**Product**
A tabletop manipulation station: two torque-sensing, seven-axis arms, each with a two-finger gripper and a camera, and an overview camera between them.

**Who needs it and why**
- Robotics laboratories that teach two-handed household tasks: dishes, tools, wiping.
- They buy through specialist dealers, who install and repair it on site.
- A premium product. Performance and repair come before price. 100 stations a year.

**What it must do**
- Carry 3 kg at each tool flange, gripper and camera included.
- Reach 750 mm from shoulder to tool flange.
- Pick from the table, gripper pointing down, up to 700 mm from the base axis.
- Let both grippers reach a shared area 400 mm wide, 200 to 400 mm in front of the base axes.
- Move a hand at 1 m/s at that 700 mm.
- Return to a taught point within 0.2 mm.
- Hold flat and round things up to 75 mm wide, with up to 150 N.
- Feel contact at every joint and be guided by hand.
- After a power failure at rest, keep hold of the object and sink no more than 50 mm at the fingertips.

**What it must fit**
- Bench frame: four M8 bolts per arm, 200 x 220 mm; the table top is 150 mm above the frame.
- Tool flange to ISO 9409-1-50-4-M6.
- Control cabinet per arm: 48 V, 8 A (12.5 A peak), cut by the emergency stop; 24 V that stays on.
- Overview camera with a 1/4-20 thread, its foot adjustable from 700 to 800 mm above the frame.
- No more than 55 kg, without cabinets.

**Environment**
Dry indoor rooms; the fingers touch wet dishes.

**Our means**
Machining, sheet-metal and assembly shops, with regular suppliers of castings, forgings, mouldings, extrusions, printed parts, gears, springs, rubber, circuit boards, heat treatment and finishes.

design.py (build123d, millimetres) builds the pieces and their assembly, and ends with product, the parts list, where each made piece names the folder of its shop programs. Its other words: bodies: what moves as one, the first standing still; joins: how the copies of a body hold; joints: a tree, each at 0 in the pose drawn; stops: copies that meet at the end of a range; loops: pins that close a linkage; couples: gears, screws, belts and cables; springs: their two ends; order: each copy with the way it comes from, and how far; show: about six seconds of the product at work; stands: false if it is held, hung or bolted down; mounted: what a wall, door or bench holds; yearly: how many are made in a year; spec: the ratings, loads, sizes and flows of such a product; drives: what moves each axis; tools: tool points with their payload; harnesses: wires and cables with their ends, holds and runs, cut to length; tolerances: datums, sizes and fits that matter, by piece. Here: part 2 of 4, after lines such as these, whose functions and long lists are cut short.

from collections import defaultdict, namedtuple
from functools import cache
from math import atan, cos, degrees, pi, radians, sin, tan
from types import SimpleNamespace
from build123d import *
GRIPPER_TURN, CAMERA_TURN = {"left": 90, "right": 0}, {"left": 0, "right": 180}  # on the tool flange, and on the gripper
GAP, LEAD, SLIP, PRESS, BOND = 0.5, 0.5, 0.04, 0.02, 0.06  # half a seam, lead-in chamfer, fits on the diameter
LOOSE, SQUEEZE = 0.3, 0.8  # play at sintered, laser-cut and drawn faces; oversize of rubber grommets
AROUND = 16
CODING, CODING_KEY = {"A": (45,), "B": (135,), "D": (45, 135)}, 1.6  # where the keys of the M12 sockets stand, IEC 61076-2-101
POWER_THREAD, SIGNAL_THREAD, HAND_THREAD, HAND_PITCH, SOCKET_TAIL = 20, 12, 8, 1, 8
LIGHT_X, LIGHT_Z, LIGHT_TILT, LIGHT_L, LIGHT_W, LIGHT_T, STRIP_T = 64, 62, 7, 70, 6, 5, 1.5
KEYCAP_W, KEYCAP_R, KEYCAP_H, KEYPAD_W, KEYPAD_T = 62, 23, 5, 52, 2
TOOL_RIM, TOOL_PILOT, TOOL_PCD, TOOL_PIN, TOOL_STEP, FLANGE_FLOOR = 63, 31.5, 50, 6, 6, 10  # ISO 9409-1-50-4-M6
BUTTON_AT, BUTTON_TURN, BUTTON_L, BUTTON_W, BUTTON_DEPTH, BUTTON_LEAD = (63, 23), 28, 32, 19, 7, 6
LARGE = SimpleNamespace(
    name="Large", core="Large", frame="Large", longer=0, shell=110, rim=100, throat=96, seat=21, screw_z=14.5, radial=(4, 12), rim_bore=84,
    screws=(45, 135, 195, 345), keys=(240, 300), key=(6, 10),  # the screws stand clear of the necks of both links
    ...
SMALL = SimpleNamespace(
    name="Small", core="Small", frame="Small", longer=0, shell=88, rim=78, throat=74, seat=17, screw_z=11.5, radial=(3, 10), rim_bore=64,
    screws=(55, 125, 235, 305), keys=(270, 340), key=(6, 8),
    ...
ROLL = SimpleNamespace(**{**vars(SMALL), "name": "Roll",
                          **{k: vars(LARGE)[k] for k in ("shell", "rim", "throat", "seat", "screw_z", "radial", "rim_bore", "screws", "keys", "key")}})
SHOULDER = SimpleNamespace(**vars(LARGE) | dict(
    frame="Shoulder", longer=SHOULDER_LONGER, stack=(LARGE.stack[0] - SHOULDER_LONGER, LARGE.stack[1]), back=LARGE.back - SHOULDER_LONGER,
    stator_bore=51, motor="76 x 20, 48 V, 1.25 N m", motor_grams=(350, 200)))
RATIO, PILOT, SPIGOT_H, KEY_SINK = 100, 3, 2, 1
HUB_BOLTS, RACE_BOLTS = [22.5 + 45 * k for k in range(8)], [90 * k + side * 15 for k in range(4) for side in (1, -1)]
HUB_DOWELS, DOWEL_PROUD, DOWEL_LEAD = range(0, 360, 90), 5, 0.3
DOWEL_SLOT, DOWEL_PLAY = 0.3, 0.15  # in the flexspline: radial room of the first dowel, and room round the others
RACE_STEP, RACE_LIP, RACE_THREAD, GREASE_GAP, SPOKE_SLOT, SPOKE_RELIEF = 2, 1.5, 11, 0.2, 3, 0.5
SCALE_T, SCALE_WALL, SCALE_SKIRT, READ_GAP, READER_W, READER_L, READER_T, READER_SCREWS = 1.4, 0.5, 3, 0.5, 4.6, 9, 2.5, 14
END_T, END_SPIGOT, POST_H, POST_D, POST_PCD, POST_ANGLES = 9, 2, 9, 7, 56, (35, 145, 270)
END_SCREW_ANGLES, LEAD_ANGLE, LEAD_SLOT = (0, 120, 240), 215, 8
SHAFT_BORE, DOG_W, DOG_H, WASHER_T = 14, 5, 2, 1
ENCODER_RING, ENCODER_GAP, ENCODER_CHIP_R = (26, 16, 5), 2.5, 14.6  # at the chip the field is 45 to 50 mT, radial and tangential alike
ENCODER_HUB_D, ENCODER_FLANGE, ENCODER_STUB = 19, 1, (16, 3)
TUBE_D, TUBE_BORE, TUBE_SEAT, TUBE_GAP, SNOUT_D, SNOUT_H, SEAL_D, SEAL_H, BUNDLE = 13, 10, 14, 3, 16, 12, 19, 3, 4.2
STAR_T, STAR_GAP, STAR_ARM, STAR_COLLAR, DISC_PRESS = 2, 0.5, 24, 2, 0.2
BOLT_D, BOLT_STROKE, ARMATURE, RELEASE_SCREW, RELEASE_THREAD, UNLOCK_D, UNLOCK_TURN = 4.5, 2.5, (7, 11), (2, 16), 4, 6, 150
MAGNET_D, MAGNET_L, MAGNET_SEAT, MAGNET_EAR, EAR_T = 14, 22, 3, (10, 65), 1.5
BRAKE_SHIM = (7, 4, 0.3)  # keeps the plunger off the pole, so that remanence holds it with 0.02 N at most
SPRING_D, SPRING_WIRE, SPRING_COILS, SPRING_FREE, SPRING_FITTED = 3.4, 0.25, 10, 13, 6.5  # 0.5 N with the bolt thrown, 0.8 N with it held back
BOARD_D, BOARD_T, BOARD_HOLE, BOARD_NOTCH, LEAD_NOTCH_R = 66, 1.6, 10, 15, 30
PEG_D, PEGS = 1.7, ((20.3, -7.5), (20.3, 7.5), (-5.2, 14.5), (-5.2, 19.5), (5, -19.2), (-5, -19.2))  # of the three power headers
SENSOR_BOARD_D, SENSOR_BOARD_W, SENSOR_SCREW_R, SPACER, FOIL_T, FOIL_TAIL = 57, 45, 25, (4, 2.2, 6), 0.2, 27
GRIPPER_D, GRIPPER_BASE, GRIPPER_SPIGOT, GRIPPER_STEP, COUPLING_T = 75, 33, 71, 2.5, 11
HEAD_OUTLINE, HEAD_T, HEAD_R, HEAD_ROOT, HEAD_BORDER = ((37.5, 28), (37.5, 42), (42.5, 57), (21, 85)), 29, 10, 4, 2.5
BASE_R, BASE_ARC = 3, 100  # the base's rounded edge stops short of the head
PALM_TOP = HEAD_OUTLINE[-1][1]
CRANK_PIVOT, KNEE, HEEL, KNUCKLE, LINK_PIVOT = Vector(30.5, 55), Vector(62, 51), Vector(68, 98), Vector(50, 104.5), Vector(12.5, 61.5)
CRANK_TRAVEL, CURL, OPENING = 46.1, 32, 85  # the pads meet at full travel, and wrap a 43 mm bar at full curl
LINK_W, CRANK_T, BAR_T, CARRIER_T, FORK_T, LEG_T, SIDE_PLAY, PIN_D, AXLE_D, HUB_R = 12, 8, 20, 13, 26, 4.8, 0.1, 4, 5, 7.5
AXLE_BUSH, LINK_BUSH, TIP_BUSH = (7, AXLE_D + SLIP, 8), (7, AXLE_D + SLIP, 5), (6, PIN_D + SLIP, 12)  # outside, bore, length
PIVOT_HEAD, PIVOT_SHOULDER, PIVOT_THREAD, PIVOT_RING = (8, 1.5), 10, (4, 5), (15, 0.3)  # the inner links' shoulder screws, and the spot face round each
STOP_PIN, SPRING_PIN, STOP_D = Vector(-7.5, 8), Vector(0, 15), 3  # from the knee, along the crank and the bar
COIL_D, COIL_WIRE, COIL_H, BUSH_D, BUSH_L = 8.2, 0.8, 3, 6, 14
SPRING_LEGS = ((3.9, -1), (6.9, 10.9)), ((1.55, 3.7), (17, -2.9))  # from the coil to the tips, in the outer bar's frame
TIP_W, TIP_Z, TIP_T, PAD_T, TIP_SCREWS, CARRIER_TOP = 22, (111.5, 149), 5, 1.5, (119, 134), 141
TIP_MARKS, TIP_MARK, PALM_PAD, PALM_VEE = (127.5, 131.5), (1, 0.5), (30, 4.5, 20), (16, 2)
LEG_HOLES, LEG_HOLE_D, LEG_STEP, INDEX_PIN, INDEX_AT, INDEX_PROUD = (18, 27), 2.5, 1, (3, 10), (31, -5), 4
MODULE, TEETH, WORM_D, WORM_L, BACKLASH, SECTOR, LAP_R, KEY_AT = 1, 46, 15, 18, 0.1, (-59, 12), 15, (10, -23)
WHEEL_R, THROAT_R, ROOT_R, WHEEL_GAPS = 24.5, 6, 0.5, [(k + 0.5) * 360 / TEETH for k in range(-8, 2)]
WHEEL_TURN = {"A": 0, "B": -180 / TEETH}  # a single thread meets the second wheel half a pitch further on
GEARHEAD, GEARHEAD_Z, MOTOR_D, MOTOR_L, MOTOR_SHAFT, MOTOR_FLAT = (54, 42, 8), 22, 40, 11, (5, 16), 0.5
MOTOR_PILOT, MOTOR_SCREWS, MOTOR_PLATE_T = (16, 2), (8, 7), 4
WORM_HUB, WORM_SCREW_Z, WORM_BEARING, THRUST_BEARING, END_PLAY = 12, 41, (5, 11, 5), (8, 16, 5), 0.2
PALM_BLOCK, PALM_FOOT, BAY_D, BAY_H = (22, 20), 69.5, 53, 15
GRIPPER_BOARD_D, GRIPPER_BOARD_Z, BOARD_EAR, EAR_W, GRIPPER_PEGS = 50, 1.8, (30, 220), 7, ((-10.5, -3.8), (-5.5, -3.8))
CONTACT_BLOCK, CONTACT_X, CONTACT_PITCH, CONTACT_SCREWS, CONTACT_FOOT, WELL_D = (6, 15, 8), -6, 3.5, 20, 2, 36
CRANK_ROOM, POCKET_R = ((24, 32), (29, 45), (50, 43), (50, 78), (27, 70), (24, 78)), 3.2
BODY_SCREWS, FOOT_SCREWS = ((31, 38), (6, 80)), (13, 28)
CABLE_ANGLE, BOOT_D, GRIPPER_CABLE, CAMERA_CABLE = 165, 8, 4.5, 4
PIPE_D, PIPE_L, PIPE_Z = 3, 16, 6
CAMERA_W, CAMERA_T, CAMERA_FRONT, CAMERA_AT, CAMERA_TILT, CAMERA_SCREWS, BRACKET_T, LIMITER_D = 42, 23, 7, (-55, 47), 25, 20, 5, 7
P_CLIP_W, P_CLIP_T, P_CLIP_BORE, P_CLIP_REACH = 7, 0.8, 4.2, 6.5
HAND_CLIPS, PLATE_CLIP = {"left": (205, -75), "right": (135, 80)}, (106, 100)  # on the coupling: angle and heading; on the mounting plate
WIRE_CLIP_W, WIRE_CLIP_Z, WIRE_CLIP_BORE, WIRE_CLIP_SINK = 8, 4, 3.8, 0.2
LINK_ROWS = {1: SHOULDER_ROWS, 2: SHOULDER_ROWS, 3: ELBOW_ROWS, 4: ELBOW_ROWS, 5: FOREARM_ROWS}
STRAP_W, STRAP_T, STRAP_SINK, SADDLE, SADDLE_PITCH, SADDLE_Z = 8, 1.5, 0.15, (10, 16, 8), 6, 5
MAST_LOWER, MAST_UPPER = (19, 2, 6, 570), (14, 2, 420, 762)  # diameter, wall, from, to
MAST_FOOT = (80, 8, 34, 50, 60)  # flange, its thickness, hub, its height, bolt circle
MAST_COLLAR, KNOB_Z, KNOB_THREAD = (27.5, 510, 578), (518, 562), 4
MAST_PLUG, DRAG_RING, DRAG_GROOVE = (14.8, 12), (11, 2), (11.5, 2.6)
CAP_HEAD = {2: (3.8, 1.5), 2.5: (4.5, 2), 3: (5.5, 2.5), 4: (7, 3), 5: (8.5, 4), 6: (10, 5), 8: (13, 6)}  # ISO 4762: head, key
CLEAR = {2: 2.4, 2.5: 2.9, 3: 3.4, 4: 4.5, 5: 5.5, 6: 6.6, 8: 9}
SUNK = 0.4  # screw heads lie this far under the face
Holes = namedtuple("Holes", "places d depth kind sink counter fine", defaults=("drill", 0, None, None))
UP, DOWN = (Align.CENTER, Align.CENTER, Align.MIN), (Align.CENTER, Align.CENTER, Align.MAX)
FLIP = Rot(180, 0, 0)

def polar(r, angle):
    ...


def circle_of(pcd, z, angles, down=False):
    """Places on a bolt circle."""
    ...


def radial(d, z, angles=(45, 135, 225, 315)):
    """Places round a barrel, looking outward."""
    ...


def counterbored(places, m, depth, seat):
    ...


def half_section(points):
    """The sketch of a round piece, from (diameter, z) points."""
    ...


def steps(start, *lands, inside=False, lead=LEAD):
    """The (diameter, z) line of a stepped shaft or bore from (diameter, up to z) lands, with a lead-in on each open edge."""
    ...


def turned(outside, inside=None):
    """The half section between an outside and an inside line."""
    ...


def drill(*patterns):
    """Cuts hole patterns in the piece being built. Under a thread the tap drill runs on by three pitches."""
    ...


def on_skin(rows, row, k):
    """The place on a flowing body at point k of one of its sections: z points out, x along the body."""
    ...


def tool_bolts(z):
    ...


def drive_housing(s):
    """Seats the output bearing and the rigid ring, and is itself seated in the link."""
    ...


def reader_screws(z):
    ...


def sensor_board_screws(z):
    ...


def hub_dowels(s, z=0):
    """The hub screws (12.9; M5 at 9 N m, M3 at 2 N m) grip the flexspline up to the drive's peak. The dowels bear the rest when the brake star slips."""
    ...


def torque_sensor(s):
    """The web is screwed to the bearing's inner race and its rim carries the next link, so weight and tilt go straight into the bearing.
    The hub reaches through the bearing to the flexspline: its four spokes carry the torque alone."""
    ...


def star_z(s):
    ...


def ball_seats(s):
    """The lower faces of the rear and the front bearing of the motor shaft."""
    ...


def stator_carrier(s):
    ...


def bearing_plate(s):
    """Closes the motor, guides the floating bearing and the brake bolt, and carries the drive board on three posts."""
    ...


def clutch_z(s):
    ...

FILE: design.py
def shaft_profile(s):
    d, wave, collar = s.ball[0], s.spline[0] - SPIGOT_H, star_z(s) - STAR_COLLAR
    start, end = board_z(s) + ENCODER_GAP + ENCODER_RING[2] + ENCODER_FLANGE, wave + s.wave - 1
    return (steps(start, (ENCODER_STUB[0] - SLIP, start + ENCODER_STUB[1]), (d + 0.01, collar), (d + 2, collar + STAR_GAP), (d + 8, star_z(s)),
                  (d + 4, clutch_z(s)), (d + 3 + SLIP, s.stack[0]), (d + 2.5, ball_seats(s)[1]), (d + 0.01, wave), (d - 1 + PRESS, end), lead=0.3),
            steps(start, (SHAFT_BORE, end), inside=True, lead=0.3))


def motor_shaft(s):
    with BuildPart() as shaft:
        revolve(turned(*shaft_profile(s)), Axis.Z)
        with Locations((0, 0, shaft_profile(s)[0][-1][1])):  # the cross slot that keys the wave generator
            Box(2 * s.ball[0], DOG_W, DOG_H, align=DOWN, mode=Mode.SUBTRACT)
    return shaft.part


def encoder_hub_profile():
    _, bore, height = ENCODER_RING
    floor = height + ENCODER_FLANGE
    top = floor + ENCODER_STUB[1] - 0.2
    return (steps(0, (bore - SLIP, height), (ENCODER_HUB_D, top), lead=0.2),
            steps(0, (SHAFT_BORE, floor), (ENCODER_STUB[0], top), inside=True, lead=0.3))


def make_encoder_hub():
    """Holds the magnet ring clear of the steel shaft, which would short its poles."""
    with BuildPart() as hub:
        revolve(turned(*encoder_hub_profile()), Axis.Z)
    return hub.part


def brake_star(s):
    """Three arms with hollow flanks for the bolt. A disc spring presses it on the shaft's collar, where it slips in a stop from speed."""
    tip = s.bolt_r + 2.5
    with BuildPart() as star:
        with BuildSketch():
            with PolarLocations(0, 3):
                Polygon((0, 0), polar(2 * tip, -STAR_ARM / 2), polar(2 * tip, STAR_ARM / 2), align=None)
            Circle(tip, mode=Mode.INTERSECT)
            Circle(s.disc[0] / 2 + 1)
            for side in (1, -1):
                with PolarLocations(s.bolt_r, 3, side * (STAR_ARM / 2 + degrees(2 / s.bolt_r))):
                    Circle(BOLT_D / 2 + 0.25, mode=Mode.SUBTRACT)
            Circle((s.ball[0] + 4.2) / 2, mode=Mode.SUBTRACT)
        extrude(amount=STAR_T)
    return star.part


def clutch_ring_profile(s):
    return steps(clutch_z(s), (s.ball[0] + 9, s.stack[0]), lead=0.3), steps(clutch_z(s), (s.ball[0] + 3, s.stack[0]), inside=True, lead=0.2)


def clutch_ring(s):
    """Pressed up to a shoulder of the shaft, it sets the disc spring's height; the rotor is bonded on behind it."""
    with BuildPart() as ring:
        revolve(turned(*clutch_ring_profile(s)), Axis.Z)
    return ring.part


def board_z(s):
    return s.back - END_T - POST_H


def tube_profile(s):
    start, top = board_z(s) + TUBE_GAP, s.hub_top + SNOUT_H
    return (steps(start, (TUBE_D, 0), (TUBE_SEAT + 2 * PRESS, s.hub_top), (SNOUT_D, top), lead=0.3),
            steps(start, (TUBE_BORE, top), inside=True, lead=0.3))


def cable_tube(s):
    """Turns with the output and shields the wires from the motor shaft; it draws out with the torque sensor."""
    with BuildPart() as tube:
        revolve(turned(*tube_profile(s)), Axis.Z)
    return tube.part


def bolt_profile():
    return steps(0, ARMATURE, (BOLT_D - 0.05, ARMATURE[1] + BOLT_STROKE + END_T - MAGNET_SEAT + END_SPIGOT), lead=0.3), None


def bolt_hole():
    return Holes([FLIP], RELEASE_SCREW[0], RELEASE_THREAD + 1, "tap")


def make_brake_bolt():
    """Its thick end is the solenoid's plunger."""
    with BuildPart() as bolt:
        revolve(turned(*bolt_profile()), Axis.Z)
        drill(bolt_hole())
    return bolt.part


def make_brake_spring():
    return sleeve(SPRING_D, SPRING_D - 2 * SPRING_WIRE, SPRING_FITTED)


def make_large_drive_housing():
    return drive_housing(LARGE)


def make_small_drive_housing():
    return drive_housing(SMALL)


def make_roll_drive_housing():
    return drive_housing(ROLL)


def make_large_torque_sensor():
    return torque_sensor(LARGE)


def make_small_torque_sensor():
    return torque_sensor(SMALL)


def make_roll_torque_sensor():
    return torque_sensor(ROLL)


def make_large_stator_carrier():
    return stator_carrier(LARGE)


def make_shoulder_stator_carrier():
    return stator_carrier(SHOULDER)


def make_small_stator_carrier():
    return stator_carrier(SMALL)


def make_large_bearing_plate():
    return bearing_plate(LARGE)


def make_small_bearing_plate():
    return bearing_plate(SMALL)


def make_large_motor_shaft():
    return motor_shaft(LARGE)


def make_shoulder_motor_shaft():
    return motor_shaft(SHOULDER)


def make_small_motor_shaft():
    return motor_shaft(SMALL)


def make_large_brake_star():
    return brake_star(LARGE)


def make_small_brake_star():
    return brake_star(SMALL)


def make_large_clutch_ring():
    return clutch_ring(LARGE)


def make_small_clutch_ring():
    return clutch_ring(SMALL)


def make_large_cable_tube():
    return cable_tube(LARGE)


def make_shoulder_cable_tube():
    return cable_tube(SHOULDER)


def make_small_cable_tube():
    return cable_tube(SMALL)


def board_screws():
    return circle_of(POST_PCD, BOARD_T, [-a for a in POST_ANGLES])


def make_drive_board():
    with BuildPart() as board:
        with BuildSketch():
            Circle(BOARD_D / 2)
            Circle(BOARD_HOLE / 2, mode=Mode.SUBTRACT)
            with Locations((-SMALL.bolt_r - 10, 0)):
                SlotCenterToCenter(20, BOARD_NOTCH, mode=Mode.SUBTRACT)
            with PolarLocations(LEAD_NOTCH_R + 5, 1, -LEAD_ANGLE):
                SlotCenterToCenter(10, LEAD_SLOT, mode=Mode.SUBTRACT)
        extrude(amount=BOARD_T)
        drill(Holes(board_screws(), 2.7, BOARD_T), Holes([Pos(*p, BOARD_T) for p in PEGS], PEG_D, BOARD_T))
    return board.part


def make_sensor_board():
    """The leads of the gauges and of the read head come up past its two flats."""
    with BuildPart() as board:
        add(sleeve(SENSOR_BOARD_D, SNOUT_D + 1, BOARD_T))
        Box(SENSOR_BOARD_D, SENSOR_BOARD_W, BOARD_T, align=UP, mode=Mode.INTERSECT)
        drill(Holes(sensor_board_screws(BOARD_T), SPACER[1], BOARD_T))
    return board.part


# ---- Bought parts of the drives
def sleeve(outer, bore, height, lead=0):
    with BuildPart() as ring:
        revolve(turned(steps(0, (outer, height), lead=lead), steps(0, (bore, height), inside=True, lead=lead)), Axis.Z)
    return ring.part


def make_ball_ring(sizes, outer):
    bore, outside, width = sizes
    race = bore + (outside - bore) / 3
    return sleeve(outside, race + 0.1, width, 0.3) if outer else sleeve(race, bore, width, 0.3)


def make_thrust_ring(play):
    bore, outside, thick = THRUST_BEARING
    return sleeve(outside, bore + play, thick / 2 - PRESS, 0.2)


def make_wave_washer(s):
    """Preloads the floating bearing, and clings in the plate's bore."""
    return sleeve(s.ball[1] + 2 * PRESS, s.ball[1] - 4, WASHER_T)


def make_disc_spring(s):
    outer, thick, height = s.disc
    bore = s.ball[0] + 4.2
    with BuildPart() as spring:
        revolve(half_section([(outer, -DISC_PRESS), (outer, thick - DISC_PRESS), (bore, height), (bore, height - thick)]), Axis.Z)
    return spring.part


def race_threads(s):
    return circle_of(s.race_pcd, s.roller[2] + RACE_STEP, RACE_BOLTS), s.race_screw[0], RACE_THREAD


def make_roller_ring(s, outer):
    """The inner ring stands proud, as a pilot for the torque sensor."""
    bore, outside, width = s.roller
    m = s.ring_screw[0]
    with BuildPart() as ring:
        add(sleeve(outside, s.race + 0.1, width, LEAD) if outer else sleeve(s.race, bore, width + RACE_STEP, LEAD))
        drill(counterbored(circle_of(s.ring_pcd, width, s.bolts), m, width, m + SUNK) if outer else Holes(*race_threads(s)))
    return ring.part


def make_encoder_scale(s):
    """A steel cap with two magnetic nonius tracks, pressed over the bearing's outer ring."""
    seat, outside = s.roller[1] - SLIP, s.roller[1] + 2 * SCALE_WALL
    with BuildPart() as cap:
        revolve(turned(steps(-SCALE_SKIRT, (outside, SCALE_T), lead=0.1),
                       steps(-SCALE_SKIRT, (seat, 0), (s.race + 2 * RACE_LIP + 1, SCALE_T), inside=True, lead=0.2)), Axis.Z)
    return cap.part


def make_read_head(s):
    with BuildPart() as head:
        with BuildSketch():
            SlotCenterToCenter(READER_SCREWS, READER_W)
        extrude(amount=READER_T)
        with BuildSketch():
            SlotOverall(READER_L, READER_W)
        extrude(amount=s.roller[2] / 2 + SCALE_T + READ_GAP - s.hub_top)
        drill(Holes(reader_screws(READER_T), 2.2, READER_T))
    return head.part


def make_circular_spline(s):
    low, high = s.spline
    with BuildPart() as ring:
        revolve(turned(steps(low - SPIGOT_H, (s.spigot - PRESS, low), (s.body, high), (s.spigot - PRESS, high + SPIGOT_H)),
                       steps(low - SPIGOT_H, (s.cup + 0.1, high + SPIGOT_H), inside=True)), Axis.Z)
        drill(Holes(circle_of(s.ring_pcd, high, s.bolts), CLEAR[s.ring_screw[0]], high - low))
    return ring.part


def make_flexspline(s):
    """The sensor's pilot centres it, and one dowel clocks it in a close radial slot; the other three have room, and back that one up."""
    face, mouth, (boss_d, thick) = -s.roller[2] / 2, s.spline[0] - SPIGOT_H, s.cup_boss
    (first, *others), wide = hub_dowels(s), s.dowel[0] + DOWEL_PLAY
    with BuildPart() as cup:
        revolve(half_section([(s.cup, mouth), (s.cup, face - 2), (s.cup - 2, face - 1), (s.hub_d, face - 1), (s.hub_d, face), (SNOUT_D, face),
                              (SNOUT_D, face - thick), (boss_d, face - thick), (boss_d, face - 1.6),
                              (s.cup - 2.4, face - 1.6), (s.cup - 1.2, face - 2.2), (s.cup - 1.2, mouth)]), Axis.Z)
        drill(Holes(circle_of(s.hub_pcd, face, HUB_BOLTS), s.hub_screw[0], thick), Holes(others, wide, thick, sink=wide + 2 * DOWEL_LEAD))
        with BuildSketch(Plane(first)):
            SlotCenterToCenter(DOWEL_SLOT, s.dowel[0] + PRESS)
        extrude(amount=-thick, mode=Mode.SUBTRACT)
        chamfer(cup.edges(Select.LAST).group_by(Axis.Z)[-1], DOWEL_LEAD)
    return cup.part


def make_wave_generator(s):
    with BuildPart() as cam:
        revolve(turned(steps(0, (s.cup - 1.3, s.wave), (SEAL_D + 5, s.wave + SEAL_H)),
                       steps(0, (s.ball[0] - 1, s.wave - 1), (SHAFT_BORE + 1, s.wave), (SEAL_D, s.wave + SEAL_H), inside=True, lead=0.2)), Axis.Z)
        with BuildSketch(Plane.XY.offset(s.wave - 0.5)):
            Rectangle(s.ball[0], DOG_W - 0.1)
            Circle(SHAFT_BORE / 2, mode=Mode.SUBTRACT)
        extrude(amount=-DOG_H - 0.3)
    return cam.part


def lead_out(s):
    """A stiff sleeve takes the motor's leads out past the tips of the brake star."""
    return radial(s.stator + 3, s.stack[0] - 2, [LEAD_ANGLE])[0] * Rot(0, 0, 90)


def make_stator(s):
    (low, high), end = s.stack, s.winding
    with BuildPart() as stator:
        revolve(turned(steps(low - end, (s.stator - 4, low), (s.stator, high), (s.stator - 4, high + end), lead=0.3),
                       steps(low - end, (s.stator_bore + 2, low), (s.stator_bore, high), (s.stator_bore + 2, high + end), inside=True)), Axis.Z)
        with Locations(lead_out(s)):
            Box(LEAD_SLOT - 1, 3, 5, align=DOWN)
    return stator.part


def make_rotor(s):
    return sleeve(s.stator_bore - 1, s.ball[0] + 2.5 + SLIP, s.stack[1] - s.stack[0], 0.3)


def magnet_screw():
    return Pos(*polar(MAGNET_EAR[0], -MAGNET_EAR[1]), MAGNET_SEAT + EAR_T)


def make_brake_magnet():
    """The shim lies on its pole and the spring sits in it; the bolt's release screw goes through both."""
    held = BOLT_STROKE + ARMATURE[1]
    with BuildPart() as magnet:
        with BuildSketch(Plane.XY.offset(MAGNET_SEAT)):
            ear = Vector(polar(MAGNET_EAR[0], -MAGNET_EAR[1]))
            SlotCenterPoint(ear * 0.8, ear, 5.5)
        extrude(amount=EAR_T)
        revolve(turned(steps(0, (MAGNET_D - SLIP, MAGNET_L), lead=0.3)), Axis.Z)
        bore = steps(0, (ARMATURE[0] + 0.2, held + BRAKE_SHIM[2]), (SPRING_D + 0.4, held + SPRING_FITTED), (RELEASE_SCREW[0] + 0.3, MAGNET_L), lead=0)
        revolve(turned(bore), Axis.Z, mode=Mode.SUBTRACT)
        drill(Holes([magnet_screw()], CLEAR[2.5], EAR_T))
    return magnet.part


def make_gauge_foil(s):
    """A pair of shear gauges on the middle line of each spoke, joined into one bridge; its leads leave the tail."""
    with BuildPart() as foil:
        with BuildSketch():
            Circle(s.hub_d / 2 + SPOKE_SLOT - 0.3)
            for angle in (45, -45):
                Rectangle(2 * s.spoke_end - 2, s.spoke - 1, rotation=angle)
            Rectangle(4, FOIL_TAIL, align=(Align.CENTER, Align.MIN))
            Circle(s.hub_d / 2 + 0.3, mode=Mode.SUBTRACT)
        extrude(amount=FOIL_T)
    return foil.part


def make_grommet():
    seat = TUBE_BORE + SQUEEZE
    with BuildPart() as grommet:
        revolve(turned([(TUBE_BORE - 1, -6), (seat, -4.5), (seat, 0), (TUBE_SEAT, 0), (TUBE_SEAT - 1, 2)], [(BUNDLE, -6), (BUNDLE, 2)]), Axis.Z)
    return grommet.part


def make_board_grommet():
    """Buttons into the drive board and grips the wires on the fixed side; they leave by its bell mouth."""
    seat, rim, top = BOARD_HOLE + SQUEEZE / 2, BOARD_HOLE + 2, BOARD_T + 0.8
    with BuildPart() as grommet:
        revolve(turned([(BOARD_HOLE - 1, -2.2), (rim - 0.6, 0), (seat, 0), (seat, BOARD_T), (rim, BOARD_T), (rim, top)],
                       [(BUNDLE, -2.2), (BUNDLE, -0.4), (BUNDLE + 1.4, BOARD_T - 0.4), (BOARD_HOLE - 1, top)]), Axis.Z)
    return grommet.part


def make_cable_boot():
    """Its long shank is squeezed between the coupling's bore and the cable."""
    seat, wall = BOOT_D + SQUEEZE / 2, (GRIPPER_D - WELL_D) / 2 - 1
    outside = [(BOOT_D - 1, -wall), (seat, 2 - wall), (seat, 0), (BOOT_D + 2, 0), (GRIPPER_CABLE + 2, 12)]
    with BuildPart() as boot:
        revolve(turned(outside, [(GRIPPER_CABLE, -wall), (GRIPPER_CABLE, 12)]), Axis.Z)
    return boot.part


# ---- Standard parts and small bought units
def make_screw(kind, m, length):
    head, key = CAP_HEAD[m]
    top = {"ISO4762": [(m, 0), (head, 0), (head, 0.9 * m), (head - 0.2 * m, m)],
           "ISO7380": [(m, 0), (1.9 * m, 0), (1.9 * m, 0.1 * m), (1.5 * m, 0.38 * m), (0.9 * m, 0.55 * m)],
           "ISO10642": [(m, -0.62 * m), (2.24 * m, 0)], "ISO4026": [(m, 0)]}[kind]
    with BuildPart() as screw:
        revolve(turned([(0.8 * m, -length), (m, 0.1 * m - length), *top]), Axis.Z)
        with BuildSketch(Plane.XY.offset(top[-1][1])):
            RegularPolygon((key if kind == "ISO4762" else 0.8 * key) / 2, 6, major_radius=False)
        extrude(amount=-0.45 * m, mode=Mode.SUBTRACT)
    return screw.part


def make_pivot_screw():
    (head, height), (m, length) = PIVOT_HEAD, PIVOT_THREAD
    with BuildPart() as screw:
        revolve(turned(steps(-PIVOT_SHOULDER - length, (m, -PIVOT_SHOULDER), (AXLE_D - PRESS, 0), (head, height), lead=0.1)), Axis.Z)
        with BuildSketch(Plane.XY.offset(height)):
            RegularPolygon(CAP_HEAD[3][1] / 2, 6, major_radius=False)
        extrude(amount=-m / 2, mode=Mode.SUBTRACT)
    return screw.part


def make_pin(d, length):
    with BuildPart() as pin:
        revolve(turned(steps(0, (d, length), lead=d / 10)), Axis.Z)
    return pin.part


def make_socket(thread, nose, length, coding=None):
    """A round panel socket: the flange bears on z = 0."""
    with BuildPart() as socket:
        revolve(turned(steps(-SOCKET_TAIL, (thread, 0), (nose + 3, 2.5), (nose, length))), Axis.Z)
        with Locations((0, 0, length)):
            Cylinder(nose / 2 - 1.5, 2, align=DOWN, mode=Mode.SUBTRACT)
        if coding:
            with Locations(*circle_of(nose - 3.5, length, CODING[coding])):
                Cylinder(CODING_KEY / 2, 2, align=DOWN)
    return socket.part


def make_socket_nut(thread):
    with BuildPart() as nut:
        with BuildSketch():
            RegularPolygon(0.59 * thread, 6, major_radius=False)
            Circle(thread / 2, mode=Mode.SUBTRACT)
        extrude(amount=3)
    return nut.part


def make_led_strip():
    with BuildPart() as strip:
        Box(LIGHT_L - 10, LIGHT_W - 1, STRIP_T, align=DOWN)
    return strip.part


def make_keypad():
    """A four-way rocker round a centre key, and four function keys."""
    with BuildPart() as keypad:
        with BuildSketch():
            RectangleRounded(KEYPAD_W, KEYPAD_W, KEYCAP_R - 6)
        extrude(amount=KEYPAD_T)
        with BuildSketch(Plane.XY.offset(KEYPAD_T)):
            RectangleRounded(32, 32, 6)
            Rectangle(13, 13, mode=Mode.SUBTRACT)
            for angle in (45, -45):
                Rectangle(50, 1, rotation=angle, mode=Mode.SUBTRACT)
            RectangleRounded(11, 11, 2)
            with PolarLocations(21.5, 4):
                RectangleRounded(6, 16, 2)
        extrude(amount=1)
        Box(11, 5, 4, align=DOWN)
    return keypad.part


def make_button(length=BUTTON_L, width=BUTTON_W, depth=BUTTON_DEPTH):
    with BuildPart() as button:
        with BuildSketch(Plane.XY.offset(-depth)):
            RectangleRounded(length, width, 7)
        extrude(amount=depth + 1.5)
        fillet(button.edges().group_by(Axis.Z)[-1], 1.5)
    return button.part


# ---- Gripper. Finger pieces are drawn open, in the finger's plane (x, y), with z across it.
FINGER_PLANE = Rot(90, 0, 0)
CRANK_WAY, BAR_WAY, LINK_WAY = (KNEE - CRANK_PIVOT).normalized(), (HEEL - KNEE).normalized(), (KNUCKLE - LINK_PIVOT).normalized()
BAR_L, LINK_L = (HEEL - KNEE).length, (KNUCKLE - LINK_PIVOT).length
BAR_AT, LINK_AT = Plane(KNEE, BAR_WAY, (0, 0, 1)).location, Plane(LINK_PIVOT, LINK_WAY, (0, 0, 1)).location
STOP_AT = KNEE + CRANK_WAY * STOP_PIN.X + BAR_WAY * STOP_PIN.Y
SECTOR_AT = Pos(CRANK_PIVOT) * Rot(0, 0, 180)
KEY_PIN = (SECTOR_AT * Pos(*polar(*KEY_AT))).position
WORM_LEAD = MODULE * pi  # a lead angle of 3.8 degrees: the worm locks itself
WORM_BEARING_Z, MOTOR_FACE = PALM_FOOT + LEAD, GEARHEAD_Z + GEARHEAD[2]
CONTACTS_AT = Rot(0, 0, CABLE_ANGLE) * Pos(CONTACT_X, 0, -CONTACT_BLOCK[2])
CONTACTS = [Pos(0, (k - 1.5) * CONTACT_PITCH, CONTACT_BLOCK[2]) for k in range(4)]
TIP_X = OPENING / 2 + PAD_T
LINK_T, PIVOT_FACE = HEAD_T + 2 * (SIDE_PLAY + LEG_T), HEAD_T / 2 + 1.5 * SIDE_PLAY + LINK_BUSH[2]
CAMERA_SEAT = Pos(0, *CAMERA_AT) * Rot(-CAMERA_TILT, 0, 0)


def foot_screws(z, sides=(-1, 1)):
    return [Pos(x * FOOT_SCREWS[0], y * FOOT_SCREWS[1], z) for y in sides for x in (1, -1)]


def gripper_board_screws(z, down=False):
    return circle_of(2 * BOARD_EAR[0], z, (BOARD_EAR[1], BOARD_EAR[1] - 180), down)


def contact_screws(z):
    return [Pos(0, side * CONTACT_SCREWS / 2, z) for side in (1, -1)]


def coupling_profile():
    top = COUPLING_T + GRIPPER_STEP
    return steps(-4, (TOOL_PILOT - SLIP, 0), (GRIPPER_D, top - 0.2)), steps(-4, (12, COUPLING_T - CONTACT_BLOCK[2]), (WELL_D, COUPLING_T), (GRIPPER_SPIGOT, top - 0.2), inside=True)


def coupling_holes():
    """ISO 9409-1-50-4-M6, with dowel holes for two positions of the gripper."""
    return [counterbored(tool_bolts(COUPLING_T), 6, COUPLING_T, 6 + SUNK),
            Holes(circle_of(TOOL_PCD, COUPLING_T, [-a for a in GRIPPER_TURN.values()]), TOOL_PIN + PRESS, COUPLING_T, "ream"),
            Holes(foot_screws(COUPLING_T), 5, COUPLING_T + 2, "tap"), pin_holes([INDEX_AT], INDEX_PIN[0] + SLIP, COUPLING_T, COUPLING_T),
            Holes([Pos(0, 0, COUPLING_T) * CONTACTS_AT * p for p in contact_screws(0)], 2, 8, "tap")]


def coupling_side_holes():
    return [Holes(radial(GRIPPER_D, COUPLING_T / 2, [CABLE_ANGLE]), BOOT_D, (GRIPPER_D - WELL_D) / 2 + 3),
            Holes(radial(GRIPPER_D, COUPLING_T / 2 + 1, [angle for angle, _ in HAND_CLIPS.values()]), 3, 5.5, "tap")]

def make_coupling():
    with BuildPart() as coupling:
        revolve(turned(*coupling_profile()), Axis.Z)
        cable, clips = coupling_side_holes()
        drill(*coupling_holes(), cable, clips)
        with Locations(cable.places[0] * Pos(0, 0, -cable.depth) * FLIP):
            Cone(BOOT_D / 2, 0, 0.3 * BOOT_D, align=UP, mode=Mode.SUBTRACT)
    return coupling.part


def make_contact_block():
    """The cable ends here, and the gripper parts from its coupling on these four sprung pins; its board presses them in by 1 mm."""
    with BuildPart() as block:
        Box(*CONTACT_BLOCK, align=UP)
        with BuildSketch():
            SlotCenterToCenter(CONTACT_SCREWS, CONTACT_BLOCK[0] - 1, rotation=90)
        extrude(amount=CONTACT_FOOT)
        with Locations(*CONTACTS):
            Cylinder(0.6, GRIPPER_BOARD_Z, align=UP)
        drill(Holes(contact_screws(CONTACT_FOOT), 2.2, CONTACT_FOOT))
    return block.part


def on_face(points, y):
    """Places on a face of a gripper half, to both sides of its middle: looking out if y < 0, else from the joint face."""
    return [Pos(side * x, y, z) * Rot(90 if y < 0 else -90, 0, 0) for x, z in points for side in (1, -1)]


def index_seat():
    return Holes([Pos(*INDEX_AT, 0) * FLIP], INDEX_PIN[0] - PRESS, INDEX_PIN[1] - INDEX_PROUD, "seat", sink=INDEX_PIN[0] + 0.6)


def pivot_screws(y):
    return on_face([tuple(LINK_PIVOT)[:2]], -y)


def pivot_holes():
    """Each screw's shoulder stands in a reamed seat and bears on its floor. The heads guide the link, which keeps its legs off the body."""
    floor = PIVOT_FACE - PIVOT_SHOULDER
    return [Holes(pivot_screws(HEAD_T / 2), AXLE_D, HEAD_T / 2 - floor, "seat", counter=PIVOT_RING),
            Holes(pivot_screws(floor), PIVOT_THREAD[0], floor - CRANK_T / 2 + 1.5, "tap")]


def half_holes(front):
    """The holes of a gripper half: from the joint face, from outside, from the foot, and the light's."""
    inner = [Holes(on_face([tuple(CRANK_PIVOT)[:2]], 0), AXLE_BUSH[0] - PRESS, CRANK_T / 2 + SIDE_PLAY + AXLE_BUSH[2] + LEAD, "seat")]
    foot = [Holes([p * FLIP for p in foot_screws(0, [-1])], CLEAR[5], GRIPPER_BASE), Holes(gripper_board_screws(GRIPPER_BOARD_Z + BOARD_T, True)[:1], 3, 6, "tap")]
    if front:
        seats = counterbored(on_face(BODY_SCREWS, -HEAD_T / 2 - HEAD_ROOT), 3, HEAD_ROOT + 4, HEAD_ROOT + 3)
        return (inner + [Holes(on_face(BODY_SCREWS, 0), CLEAR[3], HEAD_T / 2)], [*pivot_holes(), seats], foot + [index_seat()],
                [Holes(radial(GRIPPER_D, PIPE_Z, [270]), PIPE_D + 0.1, 13)])
    return inner + [Holes(on_face(BODY_SCREWS, 0), 3, HEAD_T / 2 + 1.5, "tap")], pivot_holes(), foot, []


def half_pockets():
    """The gear motor's bed, the way of the worm between the motor plate and the palm block, and the room of the cranks, with their depths."""
    with BuildSketch(Plane.XZ) as bed:
        with Locations((0, GEARHEAD_Z)):
            RectangleRounded(GEARHEAD[0] + 2 * LOOSE, GEARHEAD[2] + LOOSE, POCKET_R, align=(Align.CENTER, Align.MIN))
        with Locations((0, GEARHEAD_Z - 3)):
            RectangleRounded(MOTOR_D + 1, 16, POCKET_R)
    with BuildSketch(Plane.XZ) as channel:
        with Locations((0, GEARHEAD_Z)):
            Rectangle(PALM_BLOCK[0] + SLIP, PALM_TOP, align=(Align.CENTER, Align.MIN))
        with Locations(*[(side * LINK_PIVOT.X, LINK_PIVOT.Y) for side in (1, -1)]):  # a boss round each pivot screw's thread
            Circle(LINK_BUSH[0] / 2, mode=Mode.SUBTRACT)
        fillet(channel.vertices().filter_by(lambda v: 1 < abs(v.Y - LINK_PIVOT.Y) < LINK_BUSH[0]), POCKET_R)
    with BuildSketch(Plane.XZ) as swing:
        Polygon(*CRANK_ROOM, *[(-x, z) for x, z in reversed(CRANK_ROOM)], align=None)
        fillet(swing.vertices(), POCKET_R)
    return (bed.sketch, GEARHEAD[1] / 2 + LOOSE), (channel.sketch, (PALM_BLOCK[1] + SLIP) / 2), (swing.sketch, CRANK_T / 2 + SIDE_PLAY)


def ear_recess():
    with BuildSketch() as recess:
        ear = Vector(polar(*BOARD_EAR))
        SlotCenterPoint(ear * 0.8, ear, EAR_W + 1)
    return recess.sketch


def head_border():
    """The line of the bevel round the head, which runs out below the crank's axle."""
    side = [(HEAD_OUTLINE[2][0], 0), *HEAD_OUTLINE[2:]]
    with BuildSketch(Plane.XZ) as border:
        Polygon(*side, *[(-x, z) for x, z in reversed(side)], align=None)
        fillet(border.vertices().filter_by(lambda v: v.Y > GRIPPER_BASE), HEAD_R)
    return border.sketch


def gripper_half(front):
    """Half of the split body, on the -y side of the joint face."""
    spigot, neck, edge = GRIPPER_SPIGOT - SLIP, GRIPPER_BASE + HEAD_ROOT, GRIPPER_D - 0.1
    with BuildPart() as bevel:
        with Locations((0, HEAD_BORDER + 1 - HEAD_T / 2, neck)):
            Box(2 * GRIPPER_D, HEAD_BORDER + 1.5, PALM_TOP, align=(Align.CENTER, Align.MAX, Align.MIN))
        extrude(Pos(0, HEAD_BORDER + 1 - HEAD_T / 2, 0) * offset(head_border(), 1, mode=Mode.PRIVATE), HEAD_BORDER + 2, taper=45, mode=Mode.SUBTRACT)
    with BuildPart() as half:
        with BuildSketch(Plane.XZ) as head:
            Polygon(*HEAD_OUTLINE, *[(-x, z) for x, z in reversed(HEAD_OUTLINE)], align=None)
            fillet(head.vertices().filter_by(lambda v: v.Y > GRIPPER_BASE), HEAD_R)
            Rectangle(GRIPPER_D, GRIPPER_BASE, align=(Align.CENTER, Align.MIN))
        extrude(amount=GRIPPER_D / 2)
        with BuildSketch(Plane.YZ):
            with Locations((-HEAD_T / 2, GRIPPER_BASE)):
                RectangleRounded(GRIPPER_D, PALM_TOP, HEAD_ROOT, align=(Align.MAX, Align.MIN))
        extrude(amount=GRIPPER_D, both=True, mode=Mode.SUBTRACT)
        revolve(half_section([(spigot, 0), (spigot, GRIPPER_STEP), (edge, GRIPPER_STEP), (edge, neck), (2 * GRIPPER_D, neck), (2 * GRIPPER_D, 0)]),
                Axis.Z, mode=Mode.SUBTRACT)
        add(bevel.part, mode=Mode.SUBTRACT)
        with BuildSketch(Plane.XZ.rotated((0, 0, 270 - BASE_ARC / 2))):
            with Locations((edge / 2 - BASE_R, GRIPPER_BASE - BASE_R)):
                Rectangle(2 * BASE_R, 2 * BASE_R, align=(Align.MIN, Align.MIN))
                Circle(BASE_R + PRESS, mode=Mode.SUBTRACT)
        revolve(axis=Axis.Z, revolution_arc=BASE_ARC, mode=Mode.SUBTRACT)
        Cylinder(BAY_D / 2, BAY_H, align=UP, mode=Mode.SUBTRACT)
        extrude(ear_recess(), GRIPPER_BOARD_Z + BOARD_T, mode=Mode.SUBTRACT)
        for sketch, depth in half_pockets():
            extrude(sketch, depth, dir=(0, -1, 0), mode=Mode.SUBTRACT)
        drill(*[h for group in half_holes(front) for h in group])
    return half.part


def make_gripper_front():
    return gripper_half(True)


def make_gripper_back():
    return gripper_half(False)


def palm_holes():
    return Holes(on_face(BODY_SCREWS[1:], -PALM_BLOCK[1] / 2), 3.1, PALM_BLOCK[1])


def make_palm_block():
    """Seats the worm's upper bearing; the thrust of the grip bears on its underside."""
    floor = WORM_BEARING_Z + WORM_BEARING[2]
    with BuildPart() as block:
        with Locations((0, 0, PALM_FOOT)):
            Box(*PALM_BLOCK, PALM_TOP - PALM_FOOT, align=UP)
            chamfer(block.edges().group_by(Axis.Z)[0].filter_by(Axis.Y), 2 * LEAD)  # the worm wheels' rims pass here
            Cylinder(WORM_BEARING[1] / 2 - 1, floor + 1 - PALM_FOOT, align=UP, mode=Mode.SUBTRACT)
        drill(palm_holes(), Holes([Pos(0, 0, PALM_FOOT) * FLIP], WORM_BEARING[1] - PRESS / 2, floor - PALM_FOOT, sink=WORM_BEARING[1] + 0.6))
    return block.part


def motor_screws(z):
    return [Pos(x * MOTOR_SCREWS[0], y * MOTOR_SCREWS[1], z) for x in (1, -1) for y in (1, -1)]


def motor_plate_holes():
    return [Holes(motor_screws(MOTOR_PLATE_T), CLEAR[2.5], MOTOR_PLATE_T), pin_holes([(0, 0)], MOTOR_PILOT[0], MOTOR_PLATE_T, MOTOR_PLATE_T)]


def make_motor_plate():
    """Screwed over the gear motor's pilot, it centres the worm in the body and takes the motor's torque."""
    with BuildPart() as plate:
        Box(*PALM_BLOCK, MOTOR_PLATE_T, align=UP)
        chamfer(plate.edges().filter_by(Axis.Z), 2 * LEAD)
        drill(*motor_plate_holes())
    return plate.part


def worm_profile():
    """Its shoulders stand between two thrust bearings, one on the gear motor and one under the palm block."""
    floor, roof, (bore, _, thick) = MOTOR_FACE + MOTOR_PILOT[1] - CRANK_PIVOT.Y, PALM_FOOT - CRANK_PIVOT.Y, THRUST_BEARING
    tip, crest = WORM_D + 2 * MODULE, WORM_L / 2 - 3 * MODULE  # the thread runs out in a cone at each end
    return [*steps(floor + 1, (bore - PRESS, floor + thick + END_PLAY), (WORM_HUB, 0), lead=0.3)[:-2], (WORM_HUB, -WORM_L / 2), (tip, -crest), (tip, crest),
            (WORM_HUB, WORM_L / 2), *steps(0, (WORM_HUB, roof - thick), (bore - PRESS, roof - 1), (WORM_BEARING[0] - PRESS, roof + LEAD + WORM_BEARING[2]), lead=0.3)[2:]], None


def worm_holes():
    return [Holes([Pos(0, 0, worm_profile()[0][0][1]) * FLIP], MOTOR_SHAFT[0], MOTOR_SHAFT[1] - 1, "ream", sink=MOTOR_SHAFT[0] + 0.6),
            Holes(radial(WORM_HUB, WORM_SCREW_Z - CRANK_PIVOT.Y, [0]), 4, 5.5, "tap")]


def worm_gap(r):
    """Half the width of the worm's groove at that radius."""
    return pi * MODULE / 4 + (r - WORM_D / 2) * tan(radians(20))


def make_worm():
    root, tip = WORM_D / 2 - 1.25 * MODULE, WORM_D / 2 + 1.25 * MODULE
    with BuildPart() as groove:
        with BuildLine():
            Helix(WORM_LEAD, WORM_LEAD, WORM_D / 2)
        sweep(half_section([(2 * root, -worm_gap(root)), (2 * tip, -worm_gap(tip)), (2 * tip, worm_gap(tip)), (2 * root, worm_gap(root))]), is_frenet=True)
    with BuildPart() as worm:
        revolve(turned(*worm_profile()).rotate(Axis.Z, 90), Axis.Z)
        for turn in range(-4, 4):
            with Locations((0, 0, turn * WORM_LEAD)):
                add(groove.part, mode=Mode.SUBTRACT, clean=False)
        drill(*worm_holes())
    return worm.part


def pin_holes(points, d, thick, top=None):
    return Holes([Pos(p[0], p[1], top or thick / 2) for p in map(tuple, points)], d, thick, "ream", sink=round(d) + 0.6)


def sector_holes(finger):
    return [pin_holes([(0, 0)], AXLE_D - PRESS, CRANK_T), pin_holes([polar(KEY_AT[0], KEY_AT[1] - WHEEL_TURN[finger])], PIN_D - PRESS, CRANK_T)]


def sector_blank(finger):
    """The worm wheel's sector before its teeth are cut: half-lapped to the crank."""
    tip, root = WHEEL_R, MODULE * (TEETH - 4) / 2
    with BuildPart() as blank:
        with BuildSketch():
            Polygon(polar(HUB_R - 1, SECTOR[0] - 70), polar(root, SECTOR[0]), polar(2 * tip, SECTOR[0]), polar(2 * tip, SECTOR[1]), polar(root, SECTOR[1]),
                    polar(HUB_R - 1, SECTOR[1] + 70), align=None)
            Circle(tip, mode=Mode.INTERSECT)
            Circle(HUB_R - 1)
        extrude(amount=CRANK_T / 2, both=True)
        Cylinder(LAP_R + 0.5, CRANK_T, align=DOWN, mode=Mode.SUBTRACT)
        drill(*sector_holes(finger))
    return blank.part


def wheel_flank(side, z, share):
    """A point of the flank that the worm generates in a gap on the x axis: at z across the face, and that share of the way out from the worm's tip."""
    pitch_r, rise = MODULE * TEETH / 2, MODULE / 2
    deepest = ((WORM_D / 2 + MODULE) ** 2 - z * z) ** 0.5
    reach = deepest + (WORM_D / 2 - 1.4 * MODULE - deepest) * share
    r, height = Vector(reach, z).length, WORM_D / 2 - reach
    thread = side * ((WORM_LEAD + BACKLASH) / 2 - worm_gap(r)) + rise * atan(z / reach)
    contact = -height / (side * tan(radians(20)) * reach / r + rise * z / r ** 2)
    return Vector(pitch_r + height, contact, z).rotate(Axis.Z, degrees((thread - contact) / pitch_r))


def wheel_root(z):
    """The lowest point of the round root between the two flanks."""
    a, b = wheel_flank(1, z, 0), wheel_flank(-1, z, 0)
    return (a + b) / 2 + Vector(0, 0, 0.75 * ROOT_R).cross((a - b).normalized())


def worm_wheel(finger):
    """Bronze, greased and throated: each tooth bears on the worm along a line across its face, with 370 MPa at the full grip and 210 at the rated one."""
    with BuildPart() as gap:
        for z in (0.26 * CRANK_T * k for k in range(-2, 3)):
            flat = lambda p: (p.X, p.Y)
            with BuildSketch(Plane.XY.offset(z)):
                with BuildLine():
                    flanks = [Spline([flat(wheel_flank(side, z, k / 3)) for k in range(4)]) for side in (1, -1)]
                    ThreePointArc(flanks[0] @ 0, flat(wheel_root(z)), flanks[1] @ 0)
                    Line(flanks[0] @ 1, flanks[1] @ 1)
                make_face()
        loft()
    with BuildPart() as wheel:
        add(sector_blank(finger))
        Torus(MODULE * (TEETH + 2) / 2 + THROAT_R, THROAT_R, rotation=(0, 0, 180), mode=Mode.SUBTRACT)
        with Locations(*[Rot(0, 0, angle) for angle in WHEEL_GAPS]):
            add(gap.part, mode=Mode.SUBTRACT)
    return wheel.part


def make_worm_wheel_a():
    return worm_wheel("A")


def make_worm_wheel_b():
    return worm_wheel("B")


def crank_holes():
    return [pin_holes([CRANK_PIVOT], AXLE_D - PRESS, CRANK_T), pin_holes([KEY_PIN], PIN_D - PRESS, CRANK_T), pin_holes([KNEE], BUSH_D - PRESS, CRANK_T),
            pin_holes([STOP_AT], STOP_D - PRESS, CRANK_T)]


def make_crank():
    with BuildPart() as crank:
        with BuildSketch() as outline:
            SlotCenterPoint((CRANK_PIVOT + KNEE) / 2, KNEE, LINK_W - 1)
            SlotCenterPoint((CRANK_PIVOT + KEY_PIN) / 2, KEY_PIN, LINK_W - 3)
            SlotCenterPoint(STOP_AT - BAR_WAY * 3, STOP_AT, 7)
            fillet(outline.vertices().filter_by(lambda v: abs((Vector(v) - KNEE).dot(BAR_WAY) - 5.5) < 0.1 and (Vector(v) - STOP_AT).length < 5), 2.2)
        extrude(amount=CRANK_T / 2, both=True)
        with Locations(CRANK_PIVOT + Vector(HUB_R, 0)):
            Box(4 * LAP_R, 4 * LAP_R, CRANK_T, align=(Align.MAX, Align.CENTER, Align.MIN), mode=Mode.SUBTRACT)
        drill(*crank_holes())
    return crank.part


def bar_holes():
    return [pin_holes([(0, 0), (BAR_L, 0)], PIN_D - PRESS, BAR_T), pin_holes([(SPRING_PIN.Y, 0)], STOP_D - PRESS, BAR_T)]


def fork_slot(root, mouth, width):
    """Cuts a fork's slot, with a flared mouth, through the link being built."""
    flare = 3 * LEAD if mouth > root else -3 * LEAD
    side = [(root, width / 2), (mouth - flare, width / 2), (mouth + flare, width / 2 + 2 * LEAD)]
    with BuildSketch(Plane.XZ) as slot:
        Polygon(*[(x, -z) for x, z in side], *reversed(side), align=None)
        fillet(slot.vertices().filter_by(lambda v: abs(v.X - root) < LEAD), POCKET_R)
    extrude(slot.sketch, LINK_W, both=True, mode=Mode.SUBTRACT)


def make_outer_bar():
    with BuildPart() as bar:
        with BuildSketch():
            SlotCenterPoint((BAR_L / 2, 0), (BAR_L, 0), LINK_W)
        extrude(amount=BAR_T / 2, both=True)
        fork_slot(SPRING_PIN.Y + 6, -LINK_W / 2, CRANK_T + 2 * COIL_H + 6 * SIDE_PLAY)
        fork_slot(BAR_L - 13.5, BAR_L + LINK_W / 2, CARRIER_T + 2 * SIDE_PLAY)
        drill(*bar_holes())
    return bar.part


def link_holes():
    return [pin_holes([(0, 0)], LINK_BUSH[0] - PRESS, LINK_T), pin_holes([(LINK_L, 0)], PIN_D - PRESS, LINK_T)]


def leg_holes(side=Location()):
    return Holes([side * Pos(x, 0, LINK_T / 2) for x in LEG_HOLES], LEG_HOLE_D, LEG_T + 1)


def make_inner_link():
    """Its legs straddle the body; its fork takes the tip carrier."""
    with BuildPart() as link:
        with BuildSketch():
            SlotCenterPoint((LINK_L / 2, 0), (LINK_L, 0), LINK_W)
        extrude(amount=LINK_T / 2, both=True)
        with BuildSketch(Plane.XZ) as plan:
            eye, leg = LINK_T / 2, LINK_T / 2 - LEG_STEP
            side = [(-LINK_W, eye), (8, eye), (12, leg), (33, leg), (42, FORK_T / 2), (LINK_L + LINK_W, FORK_T / 2)]
            Polygon(*[(x, -z) for x, z in side], *reversed(side), align=None)
            fillet(plan.vertices().filter_by(lambda v: 0 < v.X < LINK_L), 6)
        extrude(amount=LINK_W, both=True, mode=Mode.INTERSECT)
        fork_slot(31, -LINK_W / 2, HEAD_T + 2 * SIDE_PLAY)
        fork_slot(LINK_L - 13, LINK_L + LINK_W / 2, CARRIER_T + 2 * SIDE_PLAY)
        drill(*link_holes(), leg_holes(), leg_holes(FLIP))
    return link.part


def tip_screws(x):
    return [Pos(x, y, 0) * Rot(0, 90, 0) for y in TIP_SCREWS]


def tip_dowel(x):
    return Pos(x, sum(TIP_SCREWS) / 2, 0) * Rot(0, 90, 0)


def tip_carrier_holes():
    back = TIP_X + TIP_T + 9
    return (pin_holes([KNUCKLE, HEEL], TIP_BUSH[0] - PRESS, CARRIER_T), counterbored(tip_screws(back), 3, 9, 5),
            Holes([tip_dowel(back)], INDEX_PIN[0] - PRESS, 9, "ream"))


def make_tip_carrier():
    face = TIP_X + TIP_T
    with BuildPart() as carrier:
        with BuildSketch() as outline:
            SlotCenterPoint((KNUCKLE + HEEL) / 2, HEEL, LINK_W - 1)
            Polygon((face, KNUCKLE.Y), (face + 9, KNUCKLE.Y), (face + 9, TIP_SCREWS[0] + 6), (face + 6, CARRIER_TOP), (face, CARRIER_TOP), align=None)
            fillet(outline.vertices().sort_by_distance((face + 9, KNUCKLE.Y + 3, 0))[0], 6)
            fillet(outline.vertices().sort_by_distance((face, KNUCKLE.Y + 5.5, 0))[0], 1.6)
        extrude(amount=CARRIER_T / 2, both=True)
        with Locations(*[(face, y, side * CARRIER_T / 2) for y in TIP_MARKS for side in (1, -1)]):
            Box(2 * LINK_W, TIP_MARK[0], 2 * TIP_MARK[1], mode=Mode.SUBTRACT)
        drill(*tip_carrier_holes())
    return carrier.part


def tip_outline():
    with BuildSketch() as outline:
        with Locations((0, sum(TIP_Z) / 2)):
            RectangleRounded(TIP_W, TIP_Z[1] - TIP_Z[0], 3)
    return outline.sketch


def fingertip_holes():
    return Holes([Pos(0, y, TIP_T) for y in TIP_SCREWS], 3, TIP_T + 1, "tap"), pin_holes([(0, sum(TIP_SCREWS) / 2)], INDEX_PIN[0] + SLIP, TIP_T, TIP_T)


def make_fingertip():
    with BuildPart() as tip:
        extrude(tip_outline(), TIP_T)
        drill(*fingertip_holes())
    return tip.part


def make_finger_pad():
    with BuildPart() as pad:
        extrude(tip_outline(), PAD_T)
    return pad.part


def make_palm_pad():
    """Its vee centres round things. It lies on its side, as it is cut."""
    (length, height, width), (mouth, depth) = PALM_PAD, PALM_VEE
    with BuildPart() as pad:
        with BuildSketch():
            Rectangle(length, height, align=(Align.CENTER, Align.MIN))
            Polygon((-mouth / 2, height), (0, height - depth), (mouth / 2, height), align=None, mode=Mode.SUBTRACT)
        extrude(amount=width)
    return pad.part


def make_gripper_board():
    with BuildPart() as board:
        with BuildSketch() as outline:
            Circle(GRIPPER_BOARD_D / 2)
            SlotCenterToCenter(2 * BOARD_EAR[0], EAR_W, rotation=BOARD_EAR[1])
            fillet(outline.vertices().filter_by(lambda v: Vector(v).length < BOARD_EAR[0] and abs(v.Y) > 1), 1)
        extrude(amount=BOARD_T)
        drill(Holes(gripper_board_screws(BOARD_T), 3.2, BOARD_T), Holes([Pos(*p, BOARD_T) for p in GRIPPER_PEGS], PEG_D, BOARD_T))
    return board.part


def camera_screws(z):
    return [Pos(side * CAMERA_SCREWS / 2, 0, z) for side in (1, -1)]


def make_camera_bracket():
    """Lies under two of the gripper's screws and tips the camera toward the fingers."""
    corner = lambda y, z: tuple((CAMERA_SEAT * Pos(0, y, z)).position)[1:]
    inner, half = -HEAD_T / 2 - HEAD_ROOT - 2, CAMERA_W / 2
    with BuildPart() as bracket:
        with BuildSketch(Plane.YZ):
            Polygon((inner, GRIPPER_BASE), (inner, GRIPPER_BASE + BRACKET_T), (corner(half, 0)[0], GRIPPER_BASE + BRACKET_T), corner(half, 0), corner(-half, 0),
                    corner(-half, -BRACKET_T), (-GRIPPER_D / 2, GRIPPER_BASE), align=None)
        extrude(amount=half, both=True)
        drill(Holes(foot_screws(GRIPPER_BASE + BRACKET_T, [-1]), LIMITER_D, BRACKET_T),
              counterbored([CAMERA_SEAT * p * FLIP for p in camera_screws(-BRACKET_T - 1)], 3, BRACKET_T + 1, 2))
    return bracket.part


def make_bracket_sleeve():
    return sleeve(LIMITER_D + SLIP, CLEAR[5], BRACKET_T, 0.2)


def make_gripper_motor():
    with BuildPart() as motor:
        with BuildSketch(Plane.XZ):
            RectangleRounded(GEARHEAD[0], GEARHEAD[2], 3.3, align=(Align.CENTER, Align.MIN))
        extrude(amount=GEARHEAD[1] / 2, both=True)
        Cylinder(MOTOR_D / 2, MOTOR_L, align=DOWN)
        Cylinder((MOTOR_PILOT[0] - PRESS) / 2, GEARHEAD[2] + MOTOR_PILOT[1], align=UP)
        with Locations((0, 0, 1)):
            Cylinder(MOTOR_SHAFT[0] / 2 + 0.02, 2 * GEARHEAD[2], align=UP, mode=Mode.SUBTRACT)
        drill(Holes(motor_screws(GEARHEAD[2]), 2.5, 5))
    return motor.part


def make_gripper_motor_shaft():
    d, length = MOTOR_SHAFT
    with BuildPart() as shaft:
        revolve(turned(steps(1.1, (d - PRESS, GEARHEAD[2] + length), lead=0.3)), Axis.Z)
        with Locations((d / 2 - MOTOR_FLAT, 0, GEARHEAD[2] + 2 * MOTOR_PILOT[1])):
            Box(d, d, length, align=(Align.MIN, Align.CENTER, Align.MIN), mode=Mode.SUBTRACT)
    return shaft.part


def make_light_pipe():
    """Its inner end is a prism over the board's lamp."""
    with BuildPart() as pipe:
        Cylinder(PIPE_D / 2, PIPE_L, align=DOWN)
        split(bisect_by=Plane((0, 0, 1 - PIPE_L), z_dir=(1, 0, 1)))
    return pipe.part


def make_finger_spring():
    """Its crossed legs press the pins of the crank and the bar together; curling winds it up."""
    with BuildPart() as spring:
        add(sleeve(COIL_D + COIL_WIRE, COIL_D - COIL_WIRE, COIL_H))
        for (root, tip), z in zip(SPRING_LEGS, (0, COIL_H - COIL_WIRE)):
            with BuildSketch(Plane.XY.offset(z)):
                SlotCenterPoint((Vector(root) + Vector(tip)) / 2, tip, COIL_WIRE)
            extrude(amount=COIL_WIRE)
    return spring.part


def make_wrist_camera():
    with BuildPart() as camera:
        with BuildSketch():
            RectangleRounded(CAMERA_W, CAMERA_W, 7)
        extrude(amount=CAMERA_T - CAMERA_FRONT)
        drill(Holes([p * FLIP for p in camera_screws(0)], 3, 5), Holes([Pos(0, -CAMERA_W / 2, 8) * Rot(90, 0, 0) * p for p in camera_screws(0)], 3, 4))
    return camera.part


def make_camera_front(width, height, depth, lenses):
    with BuildPart() as front:
        with BuildSketch():
            RectangleRounded(width, height, 7)
        extrude(amount=depth)
        chamfer(front.edges().group_by(Axis.Z)[-1], 1)
        drill(Holes([Pos(x, 0, depth) for x in lenses], 7, 1.5, sink=9))
    return front.part


P_CLIP_EYE = Pos(0, -P_CLIP_REACH, P_CLIP_BORE / 2 + P_CLIP_T)


def make_cable_clip():
    """A P-clip, with its screw at the origin and the cable along x."""
    with BuildPart() as clip:
        with BuildSketch(Plane.YZ):
            with Locations((-P_CLIP_REACH, 0)):
                Rectangle(P_CLIP_REACH + P_CLIP_W / 2, 2 * P_CLIP_T, align=(Align.MIN, Align.MIN))
            with Locations(tuple(P_CLIP_EYE.position)[1:]):
                Circle(P_CLIP_BORE / 2 + P_CLIP_T)
                Circle(P_CLIP_BORE / 2, mode=Mode.SUBTRACT)
        extrude(amount=P_CLIP_W / 2, both=True)
        Cylinder(CLEAR[3] / 2, 2 * P_CLIP_T, align=UP, mode=Mode.SUBTRACT)
    return clip.part


def make_strap(link, row):
    stations = [on_skin(LINK_ROWS[link], row, k) * Pos(0, 0, -STRAP_SINK) for k in range(AROUND)]
    corners = (-STRAP_W / 2, 0, 0), (STRAP_W / 2, 0, 0), (STRAP_W / 2, 0, STRAP_T), (-STRAP_W / 2, 0, STRAP_T)
    rims = [Edge.make_spline([(at * Pos(corner)).position for at in stations], periodic=True, parameters=list(range(AROUND + 1))) for corner in corners]
    with BuildPart() as strap:
        add(Solid(Shell([Face.make_surface_from_curves(rims[k - 1], rim) for k, rim in enumerate(rims)])))
    return strap.part


def make_cable_saddle():
    """It swivels on its strap, and is shut round both cables."""
    length, width, height = SADDLE
    with BuildPart() as saddle:
        with BuildSketch(Plane.YZ):
            with Locations((0, SADDLE_Z)):
                RectangleRounded(width, height, 3)
            for side, d in ((1, GRIPPER_CABLE), (-1, CAMERA_CABLE)):
                with Locations((side * SADDLE_PITCH / 2, SADDLE_Z)):
                    Circle(d / 2, mode=Mode.SUBTRACT)
        extrude(amount=length / 2, both=True)
        Cylinder(STRAP_W / 2, SADDLE_Z - height / 2, align=UP)
    return saddle.part


def make_wire_clip():
    with BuildPart() as clip:
        with BuildSketch(Plane.YZ) as section:
            Rectangle(WIRE_CLIP_W, WIRE_CLIP_Z + 3, align=(Align.CENTER, Align.MIN))
            fillet(section.vertices().group_by(Axis.Y)[-1], 3)
            with Locations((0, WIRE_CLIP_Z)):
                Circle(WIRE_CLIP_BORE / 2, mode=Mode.SUBTRACT)
                Rectangle(0.6, WIRE_CLIP_W, align=(Align.CENTER, Align.MIN), mode=Mode.SUBTRACT)
        extrude(amount=WIRE_CLIP_W / 2, both=True)
    return clip.part


# ---- Mast
def mast_foot_profile():
    flange, thick, hub, height, _ = MAST_FOOT
    return steps(0, (flange, thick), (hub, height)), steps(0, (14, MAST_LOWER[2]), (MAST_LOWER[0] + LOOSE, height), inside=True)


def mast_foot_holes():
    return [Holes(circle_of(MAST_FOOT[4], MAST_FOOT[1], (45, 135, 225, 315)), CLEAR[6], MAST_FOOT[1]),
            Holes(radial(MAST_FOOT[2], MAST_FOOT[3] - 15, (0, 90)), 5, 9, "tap")]


def make_mast_foot():
    with BuildPart() as foot:
        revolve(turned(*mast_foot_profile()), Axis.Z)
        drill(*mast_foot_holes())
    return foot.part


def mast_tube_hole():
    return Holes(radial(MAST_LOWER[0], KNOB_Z[1] - MAST_LOWER[2], [0]), CLEAR[5], 5)


def make_mast_tube():
    d, wall, low, high = MAST_LOWER
    with BuildPart() as tube:
        add(sleeve(d, d - 2 * wall, high - low))
        drill(mast_tube_hole())
    return tube.part


def make_mast_extension():
    d, wall, low, high = MAST_UPPER
    return sleeve(d, d - 2 * wall, high - low)


def mast_plug_profile():
    return steps(-MAST_PLUG[1], (MAST_PLUG[0], 0), (MAST_UPPER[0] - 2 * MAST_UPPER[1] - 0.2, 15)), None


def make_mast_plug():
    """Keeps the extension captive under the collar; its O-ring drags in the tube, so that the camera stays up when the knob is loose."""
    with BuildPart() as plug:
        revolve(turned(*mast_plug_profile()), Axis.Z)
        with Locations((0, 0, -(MAST_PLUG[1] + DRAG_GROOVE[1]) / 2)):
            add(sleeve(MAST_PLUG[0] + 1, *DRAG_GROOVE), mode=Mode.SUBTRACT)
    return plug.part


def make_drag_ring():
    with BuildPart() as ring:
        Torus((DRAG_GROOVE[0] + MAST_LOWER[0] - 2 * MAST_LOWER[1]) / 4, DRAG_RING[1] / 2)
    return ring.part


def mast_collar_profile():
    d, low, high = MAST_COLLAR
    return steps(0, (d, high - low), lead=1), steps(0, (MAST_LOWER[0] + LOOSE, MAST_LOWER[3] - low), (MAST_UPPER[0] + LOOSE, high - low), inside=True)
